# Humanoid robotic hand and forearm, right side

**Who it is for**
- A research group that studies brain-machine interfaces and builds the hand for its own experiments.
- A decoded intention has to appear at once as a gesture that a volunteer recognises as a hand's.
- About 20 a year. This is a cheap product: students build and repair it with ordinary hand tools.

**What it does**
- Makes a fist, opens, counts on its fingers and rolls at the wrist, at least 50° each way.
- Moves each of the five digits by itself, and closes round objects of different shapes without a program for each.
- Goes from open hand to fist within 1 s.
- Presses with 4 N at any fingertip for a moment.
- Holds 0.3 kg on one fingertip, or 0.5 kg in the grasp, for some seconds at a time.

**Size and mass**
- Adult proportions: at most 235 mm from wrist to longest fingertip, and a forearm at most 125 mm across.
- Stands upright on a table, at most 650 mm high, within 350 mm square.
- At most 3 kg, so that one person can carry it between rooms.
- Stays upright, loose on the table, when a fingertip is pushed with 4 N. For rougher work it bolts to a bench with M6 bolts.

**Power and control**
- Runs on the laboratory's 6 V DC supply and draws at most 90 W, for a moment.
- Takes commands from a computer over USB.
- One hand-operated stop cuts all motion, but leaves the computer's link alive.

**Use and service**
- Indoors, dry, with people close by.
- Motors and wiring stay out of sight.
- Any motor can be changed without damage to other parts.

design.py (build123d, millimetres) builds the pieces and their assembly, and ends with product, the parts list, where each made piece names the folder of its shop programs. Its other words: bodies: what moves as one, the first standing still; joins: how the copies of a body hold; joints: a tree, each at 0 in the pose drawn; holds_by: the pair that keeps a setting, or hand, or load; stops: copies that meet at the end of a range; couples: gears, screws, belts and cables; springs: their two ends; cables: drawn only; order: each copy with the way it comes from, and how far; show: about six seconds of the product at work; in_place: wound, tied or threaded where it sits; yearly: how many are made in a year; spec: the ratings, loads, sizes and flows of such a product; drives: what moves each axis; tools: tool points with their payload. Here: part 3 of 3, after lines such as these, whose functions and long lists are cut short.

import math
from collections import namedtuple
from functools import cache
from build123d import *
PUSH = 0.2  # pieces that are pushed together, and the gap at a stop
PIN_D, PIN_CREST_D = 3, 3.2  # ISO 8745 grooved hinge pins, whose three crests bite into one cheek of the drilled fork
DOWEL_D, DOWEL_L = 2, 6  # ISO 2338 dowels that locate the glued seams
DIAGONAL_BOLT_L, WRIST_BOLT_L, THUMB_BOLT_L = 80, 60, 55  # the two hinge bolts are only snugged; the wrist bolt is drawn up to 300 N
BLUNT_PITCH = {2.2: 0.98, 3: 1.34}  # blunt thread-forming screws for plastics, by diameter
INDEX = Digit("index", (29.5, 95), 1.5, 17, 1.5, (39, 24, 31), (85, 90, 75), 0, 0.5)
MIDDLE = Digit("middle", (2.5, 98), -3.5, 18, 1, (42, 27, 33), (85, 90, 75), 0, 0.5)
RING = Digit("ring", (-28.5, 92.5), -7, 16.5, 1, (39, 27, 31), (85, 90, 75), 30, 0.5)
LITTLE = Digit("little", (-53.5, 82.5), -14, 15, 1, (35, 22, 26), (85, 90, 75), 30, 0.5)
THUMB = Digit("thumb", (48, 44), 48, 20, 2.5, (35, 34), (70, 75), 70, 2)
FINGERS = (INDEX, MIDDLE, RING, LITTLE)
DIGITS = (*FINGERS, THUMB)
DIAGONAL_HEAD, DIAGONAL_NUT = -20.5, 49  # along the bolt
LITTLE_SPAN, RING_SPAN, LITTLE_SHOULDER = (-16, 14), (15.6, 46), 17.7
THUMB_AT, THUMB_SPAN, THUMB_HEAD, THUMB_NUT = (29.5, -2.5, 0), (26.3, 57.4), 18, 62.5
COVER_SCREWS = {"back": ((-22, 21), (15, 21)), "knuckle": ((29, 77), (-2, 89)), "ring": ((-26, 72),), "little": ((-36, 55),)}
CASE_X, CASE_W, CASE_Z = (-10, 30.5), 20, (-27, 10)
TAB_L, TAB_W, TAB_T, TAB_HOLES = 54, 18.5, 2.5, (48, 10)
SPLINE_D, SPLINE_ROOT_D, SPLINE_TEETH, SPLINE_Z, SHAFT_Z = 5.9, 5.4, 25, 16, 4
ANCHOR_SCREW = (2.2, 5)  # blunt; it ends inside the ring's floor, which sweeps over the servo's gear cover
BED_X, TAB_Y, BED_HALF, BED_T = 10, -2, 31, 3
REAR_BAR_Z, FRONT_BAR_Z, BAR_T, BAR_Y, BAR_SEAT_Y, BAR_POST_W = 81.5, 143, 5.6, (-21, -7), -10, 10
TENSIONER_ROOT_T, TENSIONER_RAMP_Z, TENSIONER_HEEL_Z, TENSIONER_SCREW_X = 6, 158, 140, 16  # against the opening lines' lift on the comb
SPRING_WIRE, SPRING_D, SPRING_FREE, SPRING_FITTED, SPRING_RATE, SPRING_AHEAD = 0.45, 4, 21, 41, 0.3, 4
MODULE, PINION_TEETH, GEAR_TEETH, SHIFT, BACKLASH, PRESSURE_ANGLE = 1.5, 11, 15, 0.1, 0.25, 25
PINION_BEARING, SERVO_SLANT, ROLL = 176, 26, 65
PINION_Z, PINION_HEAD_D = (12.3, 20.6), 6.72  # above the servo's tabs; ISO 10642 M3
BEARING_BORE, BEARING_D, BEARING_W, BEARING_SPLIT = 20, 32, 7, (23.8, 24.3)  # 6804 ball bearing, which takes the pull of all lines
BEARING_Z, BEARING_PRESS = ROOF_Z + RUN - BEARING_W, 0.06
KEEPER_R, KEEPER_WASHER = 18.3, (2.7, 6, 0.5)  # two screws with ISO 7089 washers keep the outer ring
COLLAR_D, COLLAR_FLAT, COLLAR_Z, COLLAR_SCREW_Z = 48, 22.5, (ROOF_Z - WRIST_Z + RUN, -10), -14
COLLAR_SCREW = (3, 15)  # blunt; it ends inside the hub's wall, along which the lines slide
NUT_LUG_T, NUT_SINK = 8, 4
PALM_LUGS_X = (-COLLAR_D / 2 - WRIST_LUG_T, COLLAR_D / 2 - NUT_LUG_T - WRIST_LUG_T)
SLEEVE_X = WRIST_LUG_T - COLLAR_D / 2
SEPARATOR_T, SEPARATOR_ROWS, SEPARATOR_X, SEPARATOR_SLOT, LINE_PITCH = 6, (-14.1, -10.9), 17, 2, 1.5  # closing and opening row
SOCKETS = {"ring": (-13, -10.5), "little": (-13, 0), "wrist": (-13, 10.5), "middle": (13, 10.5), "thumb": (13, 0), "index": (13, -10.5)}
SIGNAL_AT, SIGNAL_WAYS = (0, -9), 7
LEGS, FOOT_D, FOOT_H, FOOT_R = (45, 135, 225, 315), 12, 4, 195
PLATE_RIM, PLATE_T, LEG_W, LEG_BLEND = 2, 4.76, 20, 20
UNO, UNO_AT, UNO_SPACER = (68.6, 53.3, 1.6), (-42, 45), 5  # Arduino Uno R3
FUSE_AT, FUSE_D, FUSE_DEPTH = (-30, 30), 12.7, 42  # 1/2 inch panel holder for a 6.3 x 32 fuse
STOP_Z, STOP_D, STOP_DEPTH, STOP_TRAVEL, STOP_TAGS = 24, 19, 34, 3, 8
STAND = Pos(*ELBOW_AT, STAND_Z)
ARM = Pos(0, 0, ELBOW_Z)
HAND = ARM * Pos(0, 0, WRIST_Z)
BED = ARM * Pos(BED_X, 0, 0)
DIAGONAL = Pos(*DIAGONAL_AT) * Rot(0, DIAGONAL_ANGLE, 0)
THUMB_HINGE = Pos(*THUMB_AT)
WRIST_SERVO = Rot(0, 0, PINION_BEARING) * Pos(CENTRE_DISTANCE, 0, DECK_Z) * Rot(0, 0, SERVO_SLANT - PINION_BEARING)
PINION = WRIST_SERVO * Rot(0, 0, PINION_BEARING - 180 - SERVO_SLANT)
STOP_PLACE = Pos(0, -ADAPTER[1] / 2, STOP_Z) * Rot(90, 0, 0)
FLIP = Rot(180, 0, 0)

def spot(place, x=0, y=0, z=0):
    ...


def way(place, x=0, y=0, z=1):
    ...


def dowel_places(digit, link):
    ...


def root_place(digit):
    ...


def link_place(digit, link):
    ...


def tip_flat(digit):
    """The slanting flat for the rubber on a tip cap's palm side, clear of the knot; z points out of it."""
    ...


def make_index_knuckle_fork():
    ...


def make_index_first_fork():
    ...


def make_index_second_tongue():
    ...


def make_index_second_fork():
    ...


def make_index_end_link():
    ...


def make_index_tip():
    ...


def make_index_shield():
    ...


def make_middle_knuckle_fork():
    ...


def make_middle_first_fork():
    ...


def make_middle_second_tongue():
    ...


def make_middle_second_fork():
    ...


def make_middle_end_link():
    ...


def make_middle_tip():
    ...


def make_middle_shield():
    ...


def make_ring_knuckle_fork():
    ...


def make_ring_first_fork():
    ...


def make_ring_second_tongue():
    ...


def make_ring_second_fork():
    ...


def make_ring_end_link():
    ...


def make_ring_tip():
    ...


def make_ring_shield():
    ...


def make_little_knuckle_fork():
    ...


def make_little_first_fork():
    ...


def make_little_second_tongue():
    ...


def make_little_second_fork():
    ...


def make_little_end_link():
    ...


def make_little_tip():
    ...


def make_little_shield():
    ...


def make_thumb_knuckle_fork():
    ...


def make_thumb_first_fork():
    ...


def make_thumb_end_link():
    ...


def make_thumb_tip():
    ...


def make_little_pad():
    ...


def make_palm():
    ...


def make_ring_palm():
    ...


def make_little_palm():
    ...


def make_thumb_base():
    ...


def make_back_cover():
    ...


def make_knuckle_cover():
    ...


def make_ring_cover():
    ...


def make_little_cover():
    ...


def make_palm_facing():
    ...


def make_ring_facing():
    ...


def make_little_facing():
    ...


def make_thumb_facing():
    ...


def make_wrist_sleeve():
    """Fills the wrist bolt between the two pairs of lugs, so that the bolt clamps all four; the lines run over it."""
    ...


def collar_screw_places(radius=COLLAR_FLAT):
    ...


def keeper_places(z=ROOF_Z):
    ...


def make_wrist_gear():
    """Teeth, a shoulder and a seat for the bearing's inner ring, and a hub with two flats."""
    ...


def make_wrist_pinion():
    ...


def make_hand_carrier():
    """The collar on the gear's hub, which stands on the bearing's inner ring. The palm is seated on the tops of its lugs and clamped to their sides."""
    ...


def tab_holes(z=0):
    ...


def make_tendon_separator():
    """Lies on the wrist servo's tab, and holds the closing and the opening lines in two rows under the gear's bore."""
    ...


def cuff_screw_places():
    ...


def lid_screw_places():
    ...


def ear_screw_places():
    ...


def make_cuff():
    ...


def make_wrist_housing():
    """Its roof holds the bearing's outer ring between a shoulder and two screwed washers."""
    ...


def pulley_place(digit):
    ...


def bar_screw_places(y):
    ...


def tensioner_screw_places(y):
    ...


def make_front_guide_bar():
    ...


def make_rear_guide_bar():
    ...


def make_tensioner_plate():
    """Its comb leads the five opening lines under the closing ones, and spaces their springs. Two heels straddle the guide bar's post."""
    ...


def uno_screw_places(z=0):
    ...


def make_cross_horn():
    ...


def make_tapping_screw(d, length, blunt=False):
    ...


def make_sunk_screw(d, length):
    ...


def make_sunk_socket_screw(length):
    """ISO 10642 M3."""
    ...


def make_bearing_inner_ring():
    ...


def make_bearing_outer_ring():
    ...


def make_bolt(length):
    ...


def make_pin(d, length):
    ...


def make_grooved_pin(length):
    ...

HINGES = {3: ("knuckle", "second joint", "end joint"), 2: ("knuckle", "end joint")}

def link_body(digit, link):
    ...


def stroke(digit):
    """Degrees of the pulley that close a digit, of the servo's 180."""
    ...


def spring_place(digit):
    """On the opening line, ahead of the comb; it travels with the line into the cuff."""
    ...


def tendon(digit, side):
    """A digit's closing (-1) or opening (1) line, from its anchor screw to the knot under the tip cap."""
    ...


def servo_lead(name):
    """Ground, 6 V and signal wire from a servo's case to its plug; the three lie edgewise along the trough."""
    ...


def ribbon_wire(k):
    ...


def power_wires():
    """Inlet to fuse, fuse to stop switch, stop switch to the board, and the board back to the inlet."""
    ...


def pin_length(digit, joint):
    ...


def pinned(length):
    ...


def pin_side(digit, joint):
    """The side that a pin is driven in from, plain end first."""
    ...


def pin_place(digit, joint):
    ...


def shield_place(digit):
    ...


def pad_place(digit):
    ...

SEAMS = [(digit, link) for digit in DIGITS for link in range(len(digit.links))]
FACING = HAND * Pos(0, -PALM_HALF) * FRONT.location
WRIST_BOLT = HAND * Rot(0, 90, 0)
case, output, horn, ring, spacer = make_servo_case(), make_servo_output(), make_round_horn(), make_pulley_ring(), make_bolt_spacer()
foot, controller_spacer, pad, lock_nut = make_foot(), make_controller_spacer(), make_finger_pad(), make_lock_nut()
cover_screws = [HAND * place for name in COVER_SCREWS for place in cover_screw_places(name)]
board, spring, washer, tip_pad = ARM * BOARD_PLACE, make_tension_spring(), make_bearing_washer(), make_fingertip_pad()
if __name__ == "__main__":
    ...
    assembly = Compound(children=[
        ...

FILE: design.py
        BED * Pos(0, 0, REAR_BAR_Z) * make_rear_guide_bar(),  # Rear guide bar-1
        BED * Pos(0, 0, FRONT_BAR_Z) * make_front_guide_bar(),  # Front guide bar-1
        *[BED * place * make_tapping_screw(2.9, 19) for place in bar_screw_places(BAR_Y[0])],  # Bar screw
        BED * make_tensioner_plate(),  # Tensioner plate-1
        *[BED * place * make_tapping_screw(2.9, 13) for place in tensioner_screw_places(TAB_Y - TENSIONER_ROOT_T)],  # Tensioner screw
        *[spring_place(digit) * spring for digit in DIGITS],  # Tension spring
        ARM * make_cuff(),  # Cuff-1
        ARM * WRIST_SERVO * Pos(0, 0, TAB_T) * make_tendon_separator(),  # Tendon separator-1
        *[ARM * WRIST_SERVO * hole * make_tapping_screw(2.9, 16) for hole in tab_holes(TAB_T + SEPARATOR_T)[2:]],  # Separator screw
        ARM * PINION * make_cross_horn(),  # Cross horn-1
        ARM * PINION * make_wrist_pinion(),  # Wrist pinion-1
        ARM * PINION * Pos(0, 0, PINION_Z[1]) * make_sunk_socket_screw(10),  # Pinion screw-1
        ARM * make_wrist_housing(),  # Wrist housing-1
        *[ARM * place * make_sunk_screw(2.5, 10) for place in cuff_screw_places()],  # Cuff screw
        ARM * Pos(0, 0, BEARING_Z) * make_bearing_outer_ring(),  # Bearing outer ring-1
        ARM * Pos(0, 0, BEARING_Z) * make_bearing_inner_ring(),  # Bearing inner ring-1
        *[ARM * place * washer for place in keeper_places(BEARING_Z + BEARING_W)],  # Bearing washer
        *[ARM * place * make_tapping_screw(2.2, 6.5) for place in keeper_places(BEARING_Z + BEARING_W + KEEPER_WASHER[2])],  # Bearing screw
        HAND * make_wrist_gear(),  # Wrist gear-1
        HAND * make_hand_carrier(),  # Hand carrier-1
        *[HAND * place * make_tapping_screw(*COLLAR_SCREW, blunt=True) for place in collar_screw_places()],  # Collar screw
        HAND * make_palm(),  # Palm-1
        HAND * make_ring_palm(),  # Ring palm-1
        HAND * make_little_palm(),  # Little palm-1
        HAND * make_thumb_base(),  # Thumb base-1
        WRIST_BOLT * Pos(0, 0, PALM_LUGS_X[0]) * FLIP * make_bolt(WRIST_BOLT_L),  # Wrist bolt-1
        WRIST_BOLT * Pos(0, 0, SLEEVE_X) * make_wrist_sleeve(),  # Wrist sleeve-1
        WRIST_BOLT * Pos(0, 0, COLLAR_D / 2 - NUT_SINK) * Rot(0, 0, 30) * lock_nut,  # Lock nut-1
        HAND * DIAGONAL * Pos(0, 0, DIAGONAL_HEAD) * FLIP * make_bolt(DIAGONAL_BOLT_L),  # Diagonal bolt-1
        HAND * DIAGONAL * Pos(0, 0, LITTLE_SPAN[1] + PUSH) * spacer,  # Bolt spacer-1
        HAND * DIAGONAL * Pos(0, 0, DIAGONAL_NUT) * Rot(0, 0, 30) * lock_nut,  # Lock nut-2
        HAND * THUMB_HINGE * Pos(0, 0, THUMB_HEAD) * FLIP * make_bolt(THUMB_BOLT_L),  # Thumb bolt-1
        HAND * THUMB_HINGE * Pos(0, 0, THUMB_SPAN[1] + PUSH) * spacer,  # Bolt spacer-2
        HAND * THUMB_HINGE * Pos(0, 0, THUMB_NUT) * lock_nut,  # Lock nut-3
        HAND * make_back_cover(),  # Back cover-1
        HAND * make_knuckle_cover(),  # Knuckle cover-1
        HAND * make_ring_cover(),  # Ring cover-1
        HAND * make_little_cover(),  # Little cover-1
        *[place * make_sunk_screw(3, 12) for place in cover_screws],  # Cover screw
        FACING * make_palm_facing(),  # Palm facing-1
        FACING * make_ring_facing(),  # Ring facing-1
        FACING * make_little_facing(),  # Little facing-1
        FACING * make_thumb_facing(),  # Thumb facing-1
        *[pad_place(digit) * pad for digit in (INDEX, MIDDLE, RING)],  # Finger pad
        pad_place(LITTLE) * make_little_pad(),  # Little pad-1
        *[HAND * link_place(digit, len(digit.links) - 1) * tip_flat(digit) * tip_pad for digit in DIGITS],  # Fingertip pad
        HAND * link_place(INDEX, 0) * make_index_knuckle_fork(),  # Index knuckle fork-1
        HAND * link_place(INDEX, 0) * make_index_first_fork(),  # Index first fork-1
        HAND * link_place(INDEX, 1) * make_index_second_tongue(),  # Index second tongue-1
        HAND * link_place(INDEX, 1) * make_index_second_fork(),  # Index second fork-1
        HAND * link_place(INDEX, 2) * make_index_end_link(),  # Index end link-1
        HAND * link_place(INDEX, 2) * make_index_tip(),  # Index tip-1
        shield_place(INDEX) * make_index_shield(),  # Index shield-1
        HAND * link_place(MIDDLE, 0) * make_middle_knuckle_fork(),  # Middle knuckle fork-1
        HAND * link_place(MIDDLE, 0) * make_middle_first_fork(),  # Middle first fork-1
        HAND * link_place(MIDDLE, 1) * make_middle_second_tongue(),  # Middle second tongue-1
        HAND * link_place(MIDDLE, 1) * make_middle_second_fork(),  # Middle second fork-1
        HAND * link_place(MIDDLE, 2) * make_middle_end_link(),  # Middle end link-1
        HAND * link_place(MIDDLE, 2) * make_middle_tip(),  # Middle tip-1
        shield_place(MIDDLE) * make_middle_shield(),  # Middle shield-1
        HAND * link_place(RING, 0) * make_ring_knuckle_fork(),  # Ring knuckle fork-1
        HAND * link_place(RING, 0) * make_ring_first_fork(),  # Ring first fork-1
        HAND * link_place(RING, 1) * make_ring_second_tongue(),  # Ring second tongue-1
        HAND * link_place(RING, 1) * make_ring_second_fork(),  # Ring second fork-1
        HAND * link_place(RING, 2) * make_ring_end_link(),  # Ring end link-1
        HAND * link_place(RING, 2) * make_ring_tip(),  # Ring tip-1
        shield_place(RING) * make_ring_shield(),  # Ring shield-1
        HAND * link_place(LITTLE, 0) * make_little_knuckle_fork(),  # Little knuckle fork-1
        HAND * link_place(LITTLE, 0) * make_little_first_fork(),  # Little first fork-1
        HAND * link_place(LITTLE, 1) * make_little_second_tongue(),  # Little second tongue-1
        HAND * link_place(LITTLE, 1) * make_little_second_fork(),  # Little second fork-1
        HAND * link_place(LITTLE, 2) * make_little_end_link(),  # Little end link-1
        HAND * link_place(LITTLE, 2) * make_little_tip(),  # Little tip-1
        shield_place(LITTLE) * make_little_shield(),  # Little shield-1
        HAND * link_place(THUMB, 0) * make_thumb_knuckle_fork(),  # Thumb knuckle fork-1
        HAND * link_place(THUMB, 0) * make_thumb_first_fork(),  # Thumb first fork-1
        HAND * link_place(THUMB, 1) * make_thumb_end_link(),  # Thumb end link-1
        HAND * link_place(THUMB, 1) * make_thumb_tip(),  # Thumb tip-1
        *[pin_place(*hinge) * make_grooved_pin(12) for hinge in pinned(12)],  # Hinge pin 12
        *[pin_place(*hinge) * make_grooved_pin(14) for hinge in pinned(14)],  # Hinge pin 14
        *[pin_place(*hinge) * make_grooved_pin(16) for hinge in pinned(16)],  # Hinge pin 16
        *[pin_place(*hinge) * make_grooved_pin(18) for hinge in pinned(18)],  # Hinge pin 18
        *[pin_place(*hinge) * make_grooved_pin(20) for hinge in pinned(20)],  # Hinge pin 20
        *[HAND * link_place(*s) * p * Pos(0, 0, -DOWEL_L / 2) * make_pin(DOWEL_D, DOWEL_L) for s in SEAMS for p in dowel_places(*s)],  # Dowel
    ])


# ================================================================ Product

WHITE, BLUE = "#e6e6d8 plastic", "#0a4a8c rubber"
SERVO = "metal-gear hobby servo, MG996R size, 25T spline, 6 V, 2.5 A and 1.4 N m at stall, 0.2 s for 60 degrees, 180 degrees"
SERVO_STALL, SERVO_RATED, SERVO_SPEED = 1.4, 0.36, 300  # N m for a moment and for good; degrees a second
STOP_SWITCH = "latching mushroom stop switch 19 mm, normally closed, 20 A"
GRASP_AT, TIP_NEWTONS = (0, -30, 65), 4
WRIST_RATIO = GEAR_TEETH / PINION_TEETH
UP, DOWN, PALM_WAY, BACK_WAY = (0, 0, 1), (0, 0, -1), (0, -1, 0), (0, 1, 0)
BASES = {RING: "Ring palm-1", LITTLE: "Little palm-1", THUMB: "Thumb base-1"}
PADS = {INDEX: "Finger pad-1", MIDDLE: "Finger pad-2", RING: "Finger pad-3", LITTLE: "Little pad-1"}
PLUGS = {name: f"Servo plug-{k + 1}" for k, name in enumerate(SOCKETS)}
SMALL_COVERS = {RING: ["Ring cover-1", "Cover screw-5"], LITTLE: ["Little cover-1", "Cover screw-6"]}


def copies(name, first, last):
    return [f"{name}-{k}" for k in range(first, last + 1)]


def prints(digit, link):
    """The two prints of a link, the one toward the wrist first."""
    names = ("end link", "tip") if link == len(digit.links) - 1 else (("knuckle fork", "first fork"), ("second tongue", "second fork"))[link]
    return [f"{digit.name.capitalize()} {name}-1" for name in names]


def own(digit, name):
    return f"{digit.name.capitalize()} {name}-1"


def nth(digit, name):
    return f"{name}-{DIGITS.index(digit) + 1}"


def dowels(digit, link):
    k = 2 * SEAMS.index((digit, link))
    return copies("Dowel", k + 1, k + 2)


def pin(digit, joint):
    length = pin_length(digit, joint)
    return f"Hinge pin {length}-{pinned(length).index((digit, joint)) + 1}"


def made(names, material, finish):
    return {name: {"folder": name.lower().replace(" ", "_"), "material": material, "finish": finish} for name in names}


def unit(name, material, finish, grams, *threads):
    tapped = [dict(zip(("male", "d", "pitch", "from", "to"), (male, d, pitch, (0, 0, start), (0, 0, end)))) for male, d, pitch, start, end in threads]
    return {"bought": name, "material": material, "finish": finish, "grams": grams, **({"threads": tapped} if tapped else {})}


def blunt_screw(d, length, finish, grams):
    return unit(f"pan-head thread-forming screw for plastics, blunt end, {d} x {length}", "steel", finish, grams, (True, d, -BLUNT_PITCH[d], 0, -length))


def put(names, source=None, travel=40):
    return {"put": [names] if isinstance(names, str) else names, **({} if source is None else {"from": source, "travel": travel})}


def hinge(name, on, moves, place, axis, limits):
    return {"name": name, "type": "hinge", "on": on, "moves": moves, "at": spot(place), "axis": way(place, *axis), **({"range": limits} if limits else {})}


def digit_bodies(digit):
    k = DIGITS.index(digit)
    pulley = [nth(digit, name) for name in ("Servo output", "Round horn", "Pulley ring", "Horn screw")] + copies("Anchor screw", 2 * k + 1, 2 * k + 2)
    bodies = {f"{digit.name} pulley": pulley}
    if digit.swing:
        bodies[link_body(digit, -1)] = [BASES[digit], own(digit, "facing"), *SMALL_COVERS.get(digit, [])]
    for link in range(len(digit.links)):
        bodies[link_body(digit, link)] = prints(digit, link) + dowels(digit, link)
        bodies[link_body(digit, max(link - 1, 0))].append(pin(digit, link))
    if digit in FINGERS:
        bodies[link_body(digit, 0)] += [own(digit, "shield"), PADS[digit]]
    bodies[link_body(digit, len(digit.links) - 1)].append(nth(digit, "Fingertip pad"))
    return bodies


def digit_hinges(digit):
    """The hinges on a digit's pair of lines, each with the print that it moves and the one that stops it."""
    hinges, before = [], BASES.get(digit, "Palm-1")
    if digit.swing:
        place, span = {THUMB: (THUMB_HINGE, THUMB_SPAN), RING: (DIAGONAL, RING_SPAN), LITTLE: (DIAGONAL, LITTLE_SPAN)}[digit]
        joint = hinge(f"{digit.name} base", "hand", link_body(digit, -1), HAND * place * Pos(0, 0, sum(span) / 2), DOWN if digit == THUMB else UP, [0, digit.swing])
        hinges.append((joint, before, "Palm-1"))
    for link, name in enumerate(HINGES[len(digit.links)]):
        joint = hinge(f"{digit.name} {name}", link_body(digit, link - 1), link_body(digit, link), HAND * link_place(digit, link), (1, 0, 0), [0, digit.bends[link]])
        hinges.append((joint, prints(digit, link)[0], before))
        before = prints(digit, link)[1]
    return hinges


def digit_joins(digit):
    joins = [[nth(digit, "Pulley ring"), nth(digit, "Round horn"), "glue"], [nth(digit, "Fingertip pad"), own(digit, "tip"), "glue"]]
    for link in range(len(digit.links)):
        lower, upper = prints(digit, link)
        joins += [[lower, upper, "glue"], *([dowel, lower, "glue"] for dowel in dowels(digit, link))]
        joins.append([pin(digit, link), prints(digit, link - 1)[1] if link else lower, "press"])
    if digit in FINGERS:
        joins += [[skin, half, "glue"] for skin in (own(digit, "shield"), PADS[digit]) for half in prints(digit, 0)]
    if digit.swing:
        joins.append([own(digit, "facing"), BASES[digit], "glue"])
    return joins


def digit_steps(digit):
    """Each digit is built up aside, pushed onto its joint and pinned; the tip cap waits for the knots."""
    along, across, steps = way(root_place(digit)), way(root_place(digit), 1, 0, 0), []
    for link in range(len(digit.links)):
        lower, upper = prints(digit, link)
        steps.append(put(lower, along if link else None, 25))
        if link:
            steps.append(put(pin(digit, link), across, 22))
        steps.append(put(dowels(digit, link), along, 8))
        if link < len(digit.links) - 1:
            steps.append(put(upper, along, 8))
    return [{"group": digit.name, "steps": steps}, put(f"@{digit.name}", along, 25), put(pin(digit, 0), across * pin_side(digit, 0), 22)]


def driven_in(name, first, places, travel=20):
    return [put(f"{name}-{first + k}", way(place), travel) for k, place in enumerate(places)]


def fingertip(digit, short=0):
    return spot(HAND * link_place(digit, len(digit.links)), 0, 0, -short)


def gesture(seconds, roll=0, **closed):
    return {"move": {"wrist roll": roll, **{f"{digit.name} servo": round(stroke(digit) * closed.get(digit.name, 0)) for digit in DIGITS}}, "seconds": seconds}


product = {
    "name": "Tendon-driven humanoid hand and forearm",
    "yearly": 20,
    "pieces": {
        **made(["Stand adapter", "Elbow cap", "Rear trough", "Front trough", "Rear lid", "Front lid", "Servo bed", "Rear guide bar", "Front guide bar",
                "Tensioner plate", "Pulley ring", "Cuff", "Tendon separator", "Wrist housing", "Hand carrier",
                "Palm", "Ring palm", "Little palm", "Thumb base", "Bolt spacer", "Wrist sleeve", "Back cover", "Knuckle cover", "Ring cover", "Little cover",
                *(name[:-2] for link in SEAMS for name in prints(*link)), *(own(digit, "shield")[:-2] for digit in FINGERS)], "ABS", WHITE),
        **made(["Wrist pinion", "Wrist gear"], "PETG", WHITE),  # the teeth run in silicone grease
        **made(["Palm facing", "Ring facing", "Little facing", "Thumb facing", "Finger pad", "Little pad", "Fingertip pad"], "rubber NBR", BLUE),
        **made(["Distribution board"], "FR4", "#1c6b3a plastic"),
        "Stand plate": {"folder": "stand_plate", "material": "mild steel S235", "finish": "light grey paint",
                        "threads": [{"male": False, "d": 3, "pitch": 0.5, "from": spot(place), "to": spot(place, 0, 0, -PLATE_T)} for place in uno_screw_places(-UNO_SPACER)]},
        "Servo case": unit(SERVO, "PA6", "black plastic", 52),
        "Servo output": unit(SERVO, "brass", "brass", 3, (False, 3, 0.5, SPLINE_Z, SPLINE_Z - 7)),
        "Round horn": unit("round horn 20 mm, 25T spline", "PA6", "black plastic", 1),
        "Cross horn": unit("cross horn, 25T spline", "PA6", "black plastic", 0.3),  # sold with long arms, which the fitter clips; drawn as fitted
        "Servo socket": unit("KK 254 keyed header, 3 pins, 4 A", "PA6", "white plastic", 0.4),
        "Servo plug": unit("KK 254 keyed plug, 3 pins, 4 A", "PA6", "black plastic", 0.5),  # crimped onto the lead in place of its unkeyed plug
        "Signal socket": unit("KK 254 keyed header, 7 pins, 4 A", "PA6", "white plastic", 0.9),
        "Signal plug": unit("KK 254 keyed plug, 7 pins, 4 A", "PA6", "black plastic", 1),
        "Controller plug": unit("pin plug 2.54 mm, 7 pins", "PA6", "black plastic", 1),
        "Screw terminal": unit("screw terminal block 5.08 mm, 2 poles, 17.5 A", "PA6", "#2060c0 plastic", 3),
        "Controller": unit("Arduino Uno R3 controller board, 5 V from USB", "FR4", "#11648c plastic", 25),
        "Controller spacer": unit("nylon spacer 3.2 x 5 x 5", "PA6", "white plastic", 0.1),
        "Power inlet": unit("XT60E-M panel connector, DC inlet 6 V, 30 A", "PA6", "yellow plastic", 6),
        "Fuse holder": unit("panel fuse holder with 6.3 x 32 slow fuse, 10 A", "bakelite", "black plastic", 12, (True, FUSE_D, 1, 0, -11)),
        "Fuse nut": unit("panel nut 1/2 inch", "PA6", "black plastic", 0.3, (False, FUSE_D, 1, 0, 2.5)),
        "Stop switch": unit(STOP_SWITCH, "stainless steel 304", "stainless steel", 22, (True, STOP_D, 1, 0, -13)),
        "Stop button": unit(STOP_SWITCH, "PA6", "red plastic", 5),
        "Switch nut": unit("panel nut M19 x 1", "brass", "nickel", 2, (False, STOP_D, 1, 0, 2.5)),
        "Foot": {"bought": f"FOOT {FOOT_D}x{FOOT_H}"},

        "Tension spring": unit(f"extension spring with loops, wire {SPRING_WIRE}, outside {SPRING_D}, free length {SPRING_FREE}, {SPRING_RATE} N/mm, initial tension 1 N",
                               "spring steel", "zinc steel", 0.5),
        **{name: {"bought": "BEARING 6804"} for name in ("Bearing outer ring", "Bearing inner ring")},
        "Bearing screw": {"bought": "TAPPING 2.2x6.5"},
        "Bearing washer": {"bought": "ISO7089 M2.5"},
        **{name: {"bought": "TAPPING 3.5x13"} for name in ("Stand screw", "Bed screw")},
        **{name: {"bought": "TAPPING 2.9x9.5"} for name in ("Servo screw", "Inlet screw")},
        "Tensioner screw": {"bought": "TAPPING 2.9x13"},
        "Board screw": {"bought": "TAPPING 2.2x6.5"},
        "Separator screw": {"bought": "TAPPING 2.9x16"},
        "Collar screw": blunt_screw(*COLLAR_SCREW, "blackened steel", 0.9),
        "Bar screw": {"bought": "TAPPING 2.9x19"},
        "Anchor screw": blunt_screw(*ANCHOR_SCREW, "zinc steel", 0.3),  # through the horn into the ring's floor, with the line tied under its head
        **{name: {"bought": "WOOD 3x12"} for name in ("Lid screw", "Cover screw")},
        "Cuff screw": {"bought": "WOOD 2.5x10", "finish": "blackened steel"},
        "Horn screw": {"bought": "ISO7380 M3x6"},  # with a nylon locking patch
        "Pinion screw": {"bought": "ISO10642 M3x10"},  # with a nylon locking patch
        "Controller screw": {"bought": "ISO7380 M3x10"},
        "Wrist bolt": {"bought": f"ISO4762 M8x{WRIST_BOLT_L}", "finish": "zinc steel"},
        "Diagonal bolt": {"bought": f"ISO4762 M8x{DIAGONAL_BOLT_L}", "finish": "zinc steel"},
        "Thumb bolt": {"bought": f"ISO4762 M8x{THUMB_BOLT_L}", "finish": "zinc steel"},
        "Lock nut": {"bought": "ISO7040 M8"},
        **{f"Hinge pin {length}": unit(f"grooved pin ISO 8745, {PIN_D} x {length}", "free-cutting steel 11SMnPb30", "blackened steel", round(0.055 * length, 1))
           for length in sorted({pin_length(*joint) for joint in SEAMS})},
        "Dowel": {"bought": f"ISO2338 {DOWEL_D}x{DOWEL_L}"},
    },
    "bodies": {
        "forearm": ["Stand plate-1"],
        "stop button": ["Stop button-1"],
        "wrist pinion": ["Servo output-6", "Cross horn-1", "Wrist pinion-1", "Pinion screw-1"],
        "hand": ["Wrist gear-1", "Bearing inner ring-1", "Hand carrier-1", "Palm-1", "Palm facing-1", "Back cover-1", "Knuckle cover-1", "Wrist bolt-1", "Diagonal bolt-1", "Thumb bolt-1",
                 *copies("Collar screw", 1, 2), "Wrist sleeve-1", *copies("Lock nut", 1, 3), *copies("Bolt spacer", 1, 2), *copies("Cover screw", 1, 4)],
        **{name: members for digit in DIGITS for name, members in digit_bodies(digit).items()},
    },
    "joins": [  # glue is acetone between ABS prints, cyanoacrylate on dowels and horns, and the adhesive back of facings, pads and feet
        ["Rear trough-1", "Elbow cap-1", "glue"], ["Front trough-1", "Rear trough-1", "glue"], ["Cuff-1", "Front trough-1", "glue"],
        ["Front lid-1", "Rear lid-1", "glue"], ["Palm facing-1", "Palm-1", "glue"],
        ["Servo bed-1", "Rear trough-1", "glue"], ["Servo bed-1", "Front trough-1", "glue"],
        ["Bearing outer ring-1", "Wrist housing-1", "press"], ["Bearing inner ring-1", "Wrist gear-1", "press"],
        *([foot, "Stand plate-1", "glue"] for foot in copies("Foot", 1, len(LEGS))),
        *([part, "Distribution board-1", "solder"] for part in (*copies("Servo socket", 1, 6), "Signal socket-1", "Screw terminal-1")),
        *([f"Servo plug-{k}", f"Servo socket-{k}", "press"] for k in range(1, 7)),
        ["Signal plug-1", "Signal socket-1", "press"], ["Controller plug-1", "Controller-1", "press"],  # all plugs hold by their contact springs and pull off
        *(join for digit in DIGITS for join in digit_joins(digit)),
    ],
    "joints": [
        hinge("wrist roll", "forearm", "hand", ARM * Pos(0, 0, BEARING_Z + BEARING_W / 2), UP, [-ROLL, ROLL]),
        hinge("wrist servo", "forearm", "wrist pinion", ARM * PINION * Pos(0, 0, CASE_Z[1]), UP, None),  # the servo turns 90 degrees each way
        *(hinge(f"{digit.name} servo", "forearm", f"{digit.name} pulley", BED * pulley_place(digit) * Pos(0, 0, CASE_Z[1]), UP, [0, stroke(digit)]) for digit in DIGITS),
        *(joint for digit in DIGITS for joint, _, _ in digit_hinges(digit)),
        {"name": "stop", "type": "slide", "on": "forearm", "moves": "stop button", "at": spot(STAND * STOP_PLACE), "axis": BACK_WAY, "range": [0, STOP_TRAVEL],
         "holds_by": ["Stop switch-1", "Stop button-1"]},
    ],
    "stops": [{"joint": joint["name"], "at": end, "between": [moved, stop]}
              for digit in DIGITS for joint, moved, stop in digit_hinges(digit) for end in joint["range"]],
    "couples": [
        {"follows": "wrist servo", "drive": "wrist roll", "ratio": -WRIST_RATIO, "between": ["Wrist pinion-1", "Wrist gear-1"]},
        # A digit's hinges share one pair of lines: the freest moves first, and only the sum of their take-up is fixed; even ratios
        *({"follows": joint["name"], "drive": f"{digit.name} servo", "ratio": joint["range"][1] / stroke(digit), "cable": True}
          for digit in DIGITS for joint, _, _ in digit_hinges(digit)),
    ],
    "springs": [
        {"copy": nth(digit, "Tension spring"), "from": ["forearm", spot(spring_place(digit))], "to": ["forearm", spot(spring_place(digit), 0, 0, SPRING_FITTED)]}
        for digit in DIGITS],
    "drives": [
        {"joint": "wrist roll", "by": ["Servo case-6", "Servo output-6"], "rated": round(0.9 * SERVO_RATED * WRIST_RATIO, 2), "peak": round(0.9 * SERVO_STALL * WRIST_RATIO, 2),
         "speed": round(SERVO_SPEED / WRIST_RATIO)},
        *({"joint": f"{digit.name} servo", "by": [nth(digit, "Servo case"), nth(digit, "Servo output")], "rated": SERVO_RATED, "peak": SERVO_STALL, "speed": SERVO_SPEED}
          for digit in DIGITS),
    ],
    "tools": [*({"on": own(digit, "tip"), "at": fingertip(digit), "payload_kg": 0.3} for digit in (MIDDLE, INDEX, RING, LITTLE, THUMB)),
              {"on": "Palm-1", "at": spot(HAND, *GRASP_AT), "payload_kg": 0.5}],  # one fingertip or the whole grasp, not all at once
    # Servo rail, 6 V 15 A from an outside supply: XT60 inlet, 10 A slow fuse, latching stop switch, 1.5 mm2 pair, terminal J1 of the distribution board.
    # Logic rail, 5 V 0.1 A from USB: the Uno's own socket, through the adapter's back wall. The stop switch leaves it on.
    # Ring, little, wrist, middle, thumb and index servo, 2.5 A each at stall, driver and potentiometer inside: three-wire leads to J3 to J8.
    # Each has a resettable fuse on the board, F1 to F6, which passes 1.1 A for good and its starting current, and trips by 1.95 A if it stays stalled.
    # Their pulses come from the Uno's D13 to D8, with ground, through the seven-wire ribbon to J2. There are no brakes, fans or other sensors.
    "cables": [
        # Braided polyethylene, tied round the anchor screws and kept taut by the springs; the wrap on a pulley is that of the open hand
        *(tendon(digit, side) for digit in DIGITS for side in (-1, 1)),
        *(wire for name in SOCKETS for wire in servo_lead(name)),
        *(ribbon_wire(k) for k in range(SIGNAL_WAYS)),
        *power_wires(),
    ],
    "order": [  # ribbon and power pair are laid before the bed; the lines are threaded and knotted before the tip caps
        put("Stand plate-1"), put(copies("Foot", 1, len(LEGS)), DOWN, 10),
        put(copies("Controller spacer", 1, 4), UP, 10), put("Controller-1", UP), put(copies("Controller screw", 1, 4), UP), put("Controller plug-1", UP),
        {"group": "adapter", "steps": [
            put("Stand adapter-1"), put("Elbow cap-1", UP), put(copies("Stand screw", 5, 8), DOWN, 60),
            put("Fuse holder-1", BACK_WAY, 50), put("Fuse nut-1", PALM_WAY, 42), put("Power inlet-1", BACK_WAY), put(copies("Inlet screw", 1, 2), BACK_WAY),
            put(["Stop switch-1", "Stop button-1"], PALM_WAY), put("Switch nut-1", BACK_WAY, 34)]},
        put("@adapter", UP, 60), put(copies("Stand screw", 1, 4), DOWN, 20),
        put("Rear trough-1", BACK_WAY, 70), put("Front trough-1", UP, 20),
        {"group": "board", "steps": [put("Distribution board-1"), put([*copies("Servo socket", 1, 6), "Signal socket-1", "Screw terminal-1"], PALM_WAY, 20)]},
        put("@board", PALM_WAY, 60), put(copies("Board screw", 1, 4), PALM_WAY),
        put("Servo bed-1", PALM_WAY, 70), put(copies("Bed screw", 1, 2), PALM_WAY, 60),
        *(put([nth(digit, "Servo case"), nth(digit, "Servo output")], PALM_WAY, 50) for digit in DIGITS),
        put(copies("Servo screw", 1, 20), PALM_WAY), put([*(PLUGS[digit.name] for digit in DIGITS), "Signal plug-1"], PALM_WAY),
        *(step for digit in DIGITS for step in (
            {"group": f"{digit.name} pulley", "steps": [put(nth(digit, "Pulley ring")), put(nth(digit, "Round horn"), PALM_WAY, 10)]},
            put(f"@{digit.name} pulley", PALM_WAY, 20))),
        put(copies("Horn screw", 1, 5), PALM_WAY, 20), put(copies("Anchor screw", 1, 10), PALM_WAY, 20),
        put("Tensioner plate-1", PALM_WAY), put(copies("Tensioner screw", 1, 2), PALM_WAY),
        put(["Rear guide bar-1", "Front guide bar-1"], PALM_WAY), put(copies("Bar screw", 1, 2), PALM_WAY),
        put("Cuff-1", PALM_WAY, 70), put(["Servo case-6", "Servo output-6"], UP), put(copies("Servo screw", 21, 22), UP), put(PLUGS["wrist"], PALM_WAY),
        put("Tendon separator-1", UP), put(copies("Separator screw", 1, 2), UP),
        put("Cross horn-1", UP), put("Wrist pinion-1", UP), put("Pinion screw-1", UP),
        {"group": "wrist", "steps": [
            put("Wrist housing-1"), put(["Bearing outer ring-1", "Bearing inner ring-1"], UP, 20),
            put(copies("Bearing washer", 1, 2), UP, 20), put(copies("Bearing screw", 1, 2), UP, 20),
            put("Wrist gear-1", DOWN, 60), put("Hand carrier-1", UP), *driven_in("Collar screw", 1, collar_screw_places())]},
        put("@wrist", UP), *driven_in("Cuff screw", 1, cuff_screw_places()),
        {"group": "palm", "steps": [
            put("Palm-1"), put(copies("Lock nut", 2, 3), BACK_WAY), *digit_steps(MIDDLE), *digit_steps(INDEX),
            *(step for digit, source in ((RING, PALM_WAY), (LITTLE, PALM_WAY), (THUMB, (1, 0, 0))) for step in (
                {"group": f"{digit.name} ray", "steps": [put(BASES[digit]), *digit_steps(digit)]}, put(f"@{digit.name} ray", source))),
            put(copies("Bolt spacer", 1, 2), PALM_WAY), put("Diagonal bolt-1", -way(DIAGONAL), 95), put("Thumb bolt-1", DOWN, 80)]},
        put("@palm", UP), put("Wrist sleeve-1", PALM_WAY), put("Lock nut-1", (1, 0, 0), 20), put("Wrist bolt-1", (-1, 0, 0), 70),
        {"put": copies("Tension spring", 1, len(DIGITS)), "in_place": "tied"},
        *(put(own(digit, "tip"), way(root_place(digit)), 10) for digit in DIGITS),
        put([own(digit, "shield") for digit in FINGERS], BACK_WAY),
        *(put(f"{name.capitalize()} cover-1", BACK_WAY) for name in COVER_SCREWS), put(copies("Cover screw", 1, 6), BACK_WAY),
        put("Palm facing-1", PALM_WAY), put([*(own(digit, "facing") for digit in BASES), *PADS.values(), *copies("Fingertip pad", 1, len(DIGITS))], PALM_WAY),
        {"group": "lid", "steps": [put("Rear lid-1"), put("Front lid-1", UP, 20)]},
        put("@lid", PALM_WAY, 60), *driven_in("Lid screw", 1, lid_screw_places() + ear_screw_places()),
    ],
    "show": [
        gesture(1.2, index=0.95, middle=0.95, ring=0.87, little=0.92, thumb=0.6),
        gesture(1, middle=0.95, ring=0.87, little=0.92, thumb=0.6),
        gesture(1, ring=0.9, little=0.95, thumb=0.6),
        gesture(1, roll=-50),
        gesture(1, roll=50),
        gesture(0.8),
    ],
    "spec": {
        "grams": 2150,  # an estimate: 1200 for hand and forearm, 950 for the stand
        "volts": 6,
        "watts": 90,  # six servos at stall, for a moment; 23 at their rated torque
        # After friction in the channels a straight finger presses with 1.3 N for good and with 4.9 to 5.3 N for a moment, at stall; the thumb with 2.0 and 7.8.
        # Friction helps it to hold: 0.3 kg on its tip takes 0.4 N m. The work and loads are the momentary press, one figure for all
        "work": [{"drive": f"{digit.name} servo", "by": "motor", "out": f"{digit.name} knuckle", "travel": digit.bends[0],
                  "newtons": TIP_NEWTONS * sum(digit.links), "rated": 1000 * SERVO_RATED} for digit in DIGITS],
        "loads": [{"on": own(digit, "tip"), "newtons": TIP_NEWTONS, "way": BACK_WAY, "at": fingertip(digit, 8)} for digit in DIGITS],
    },
}
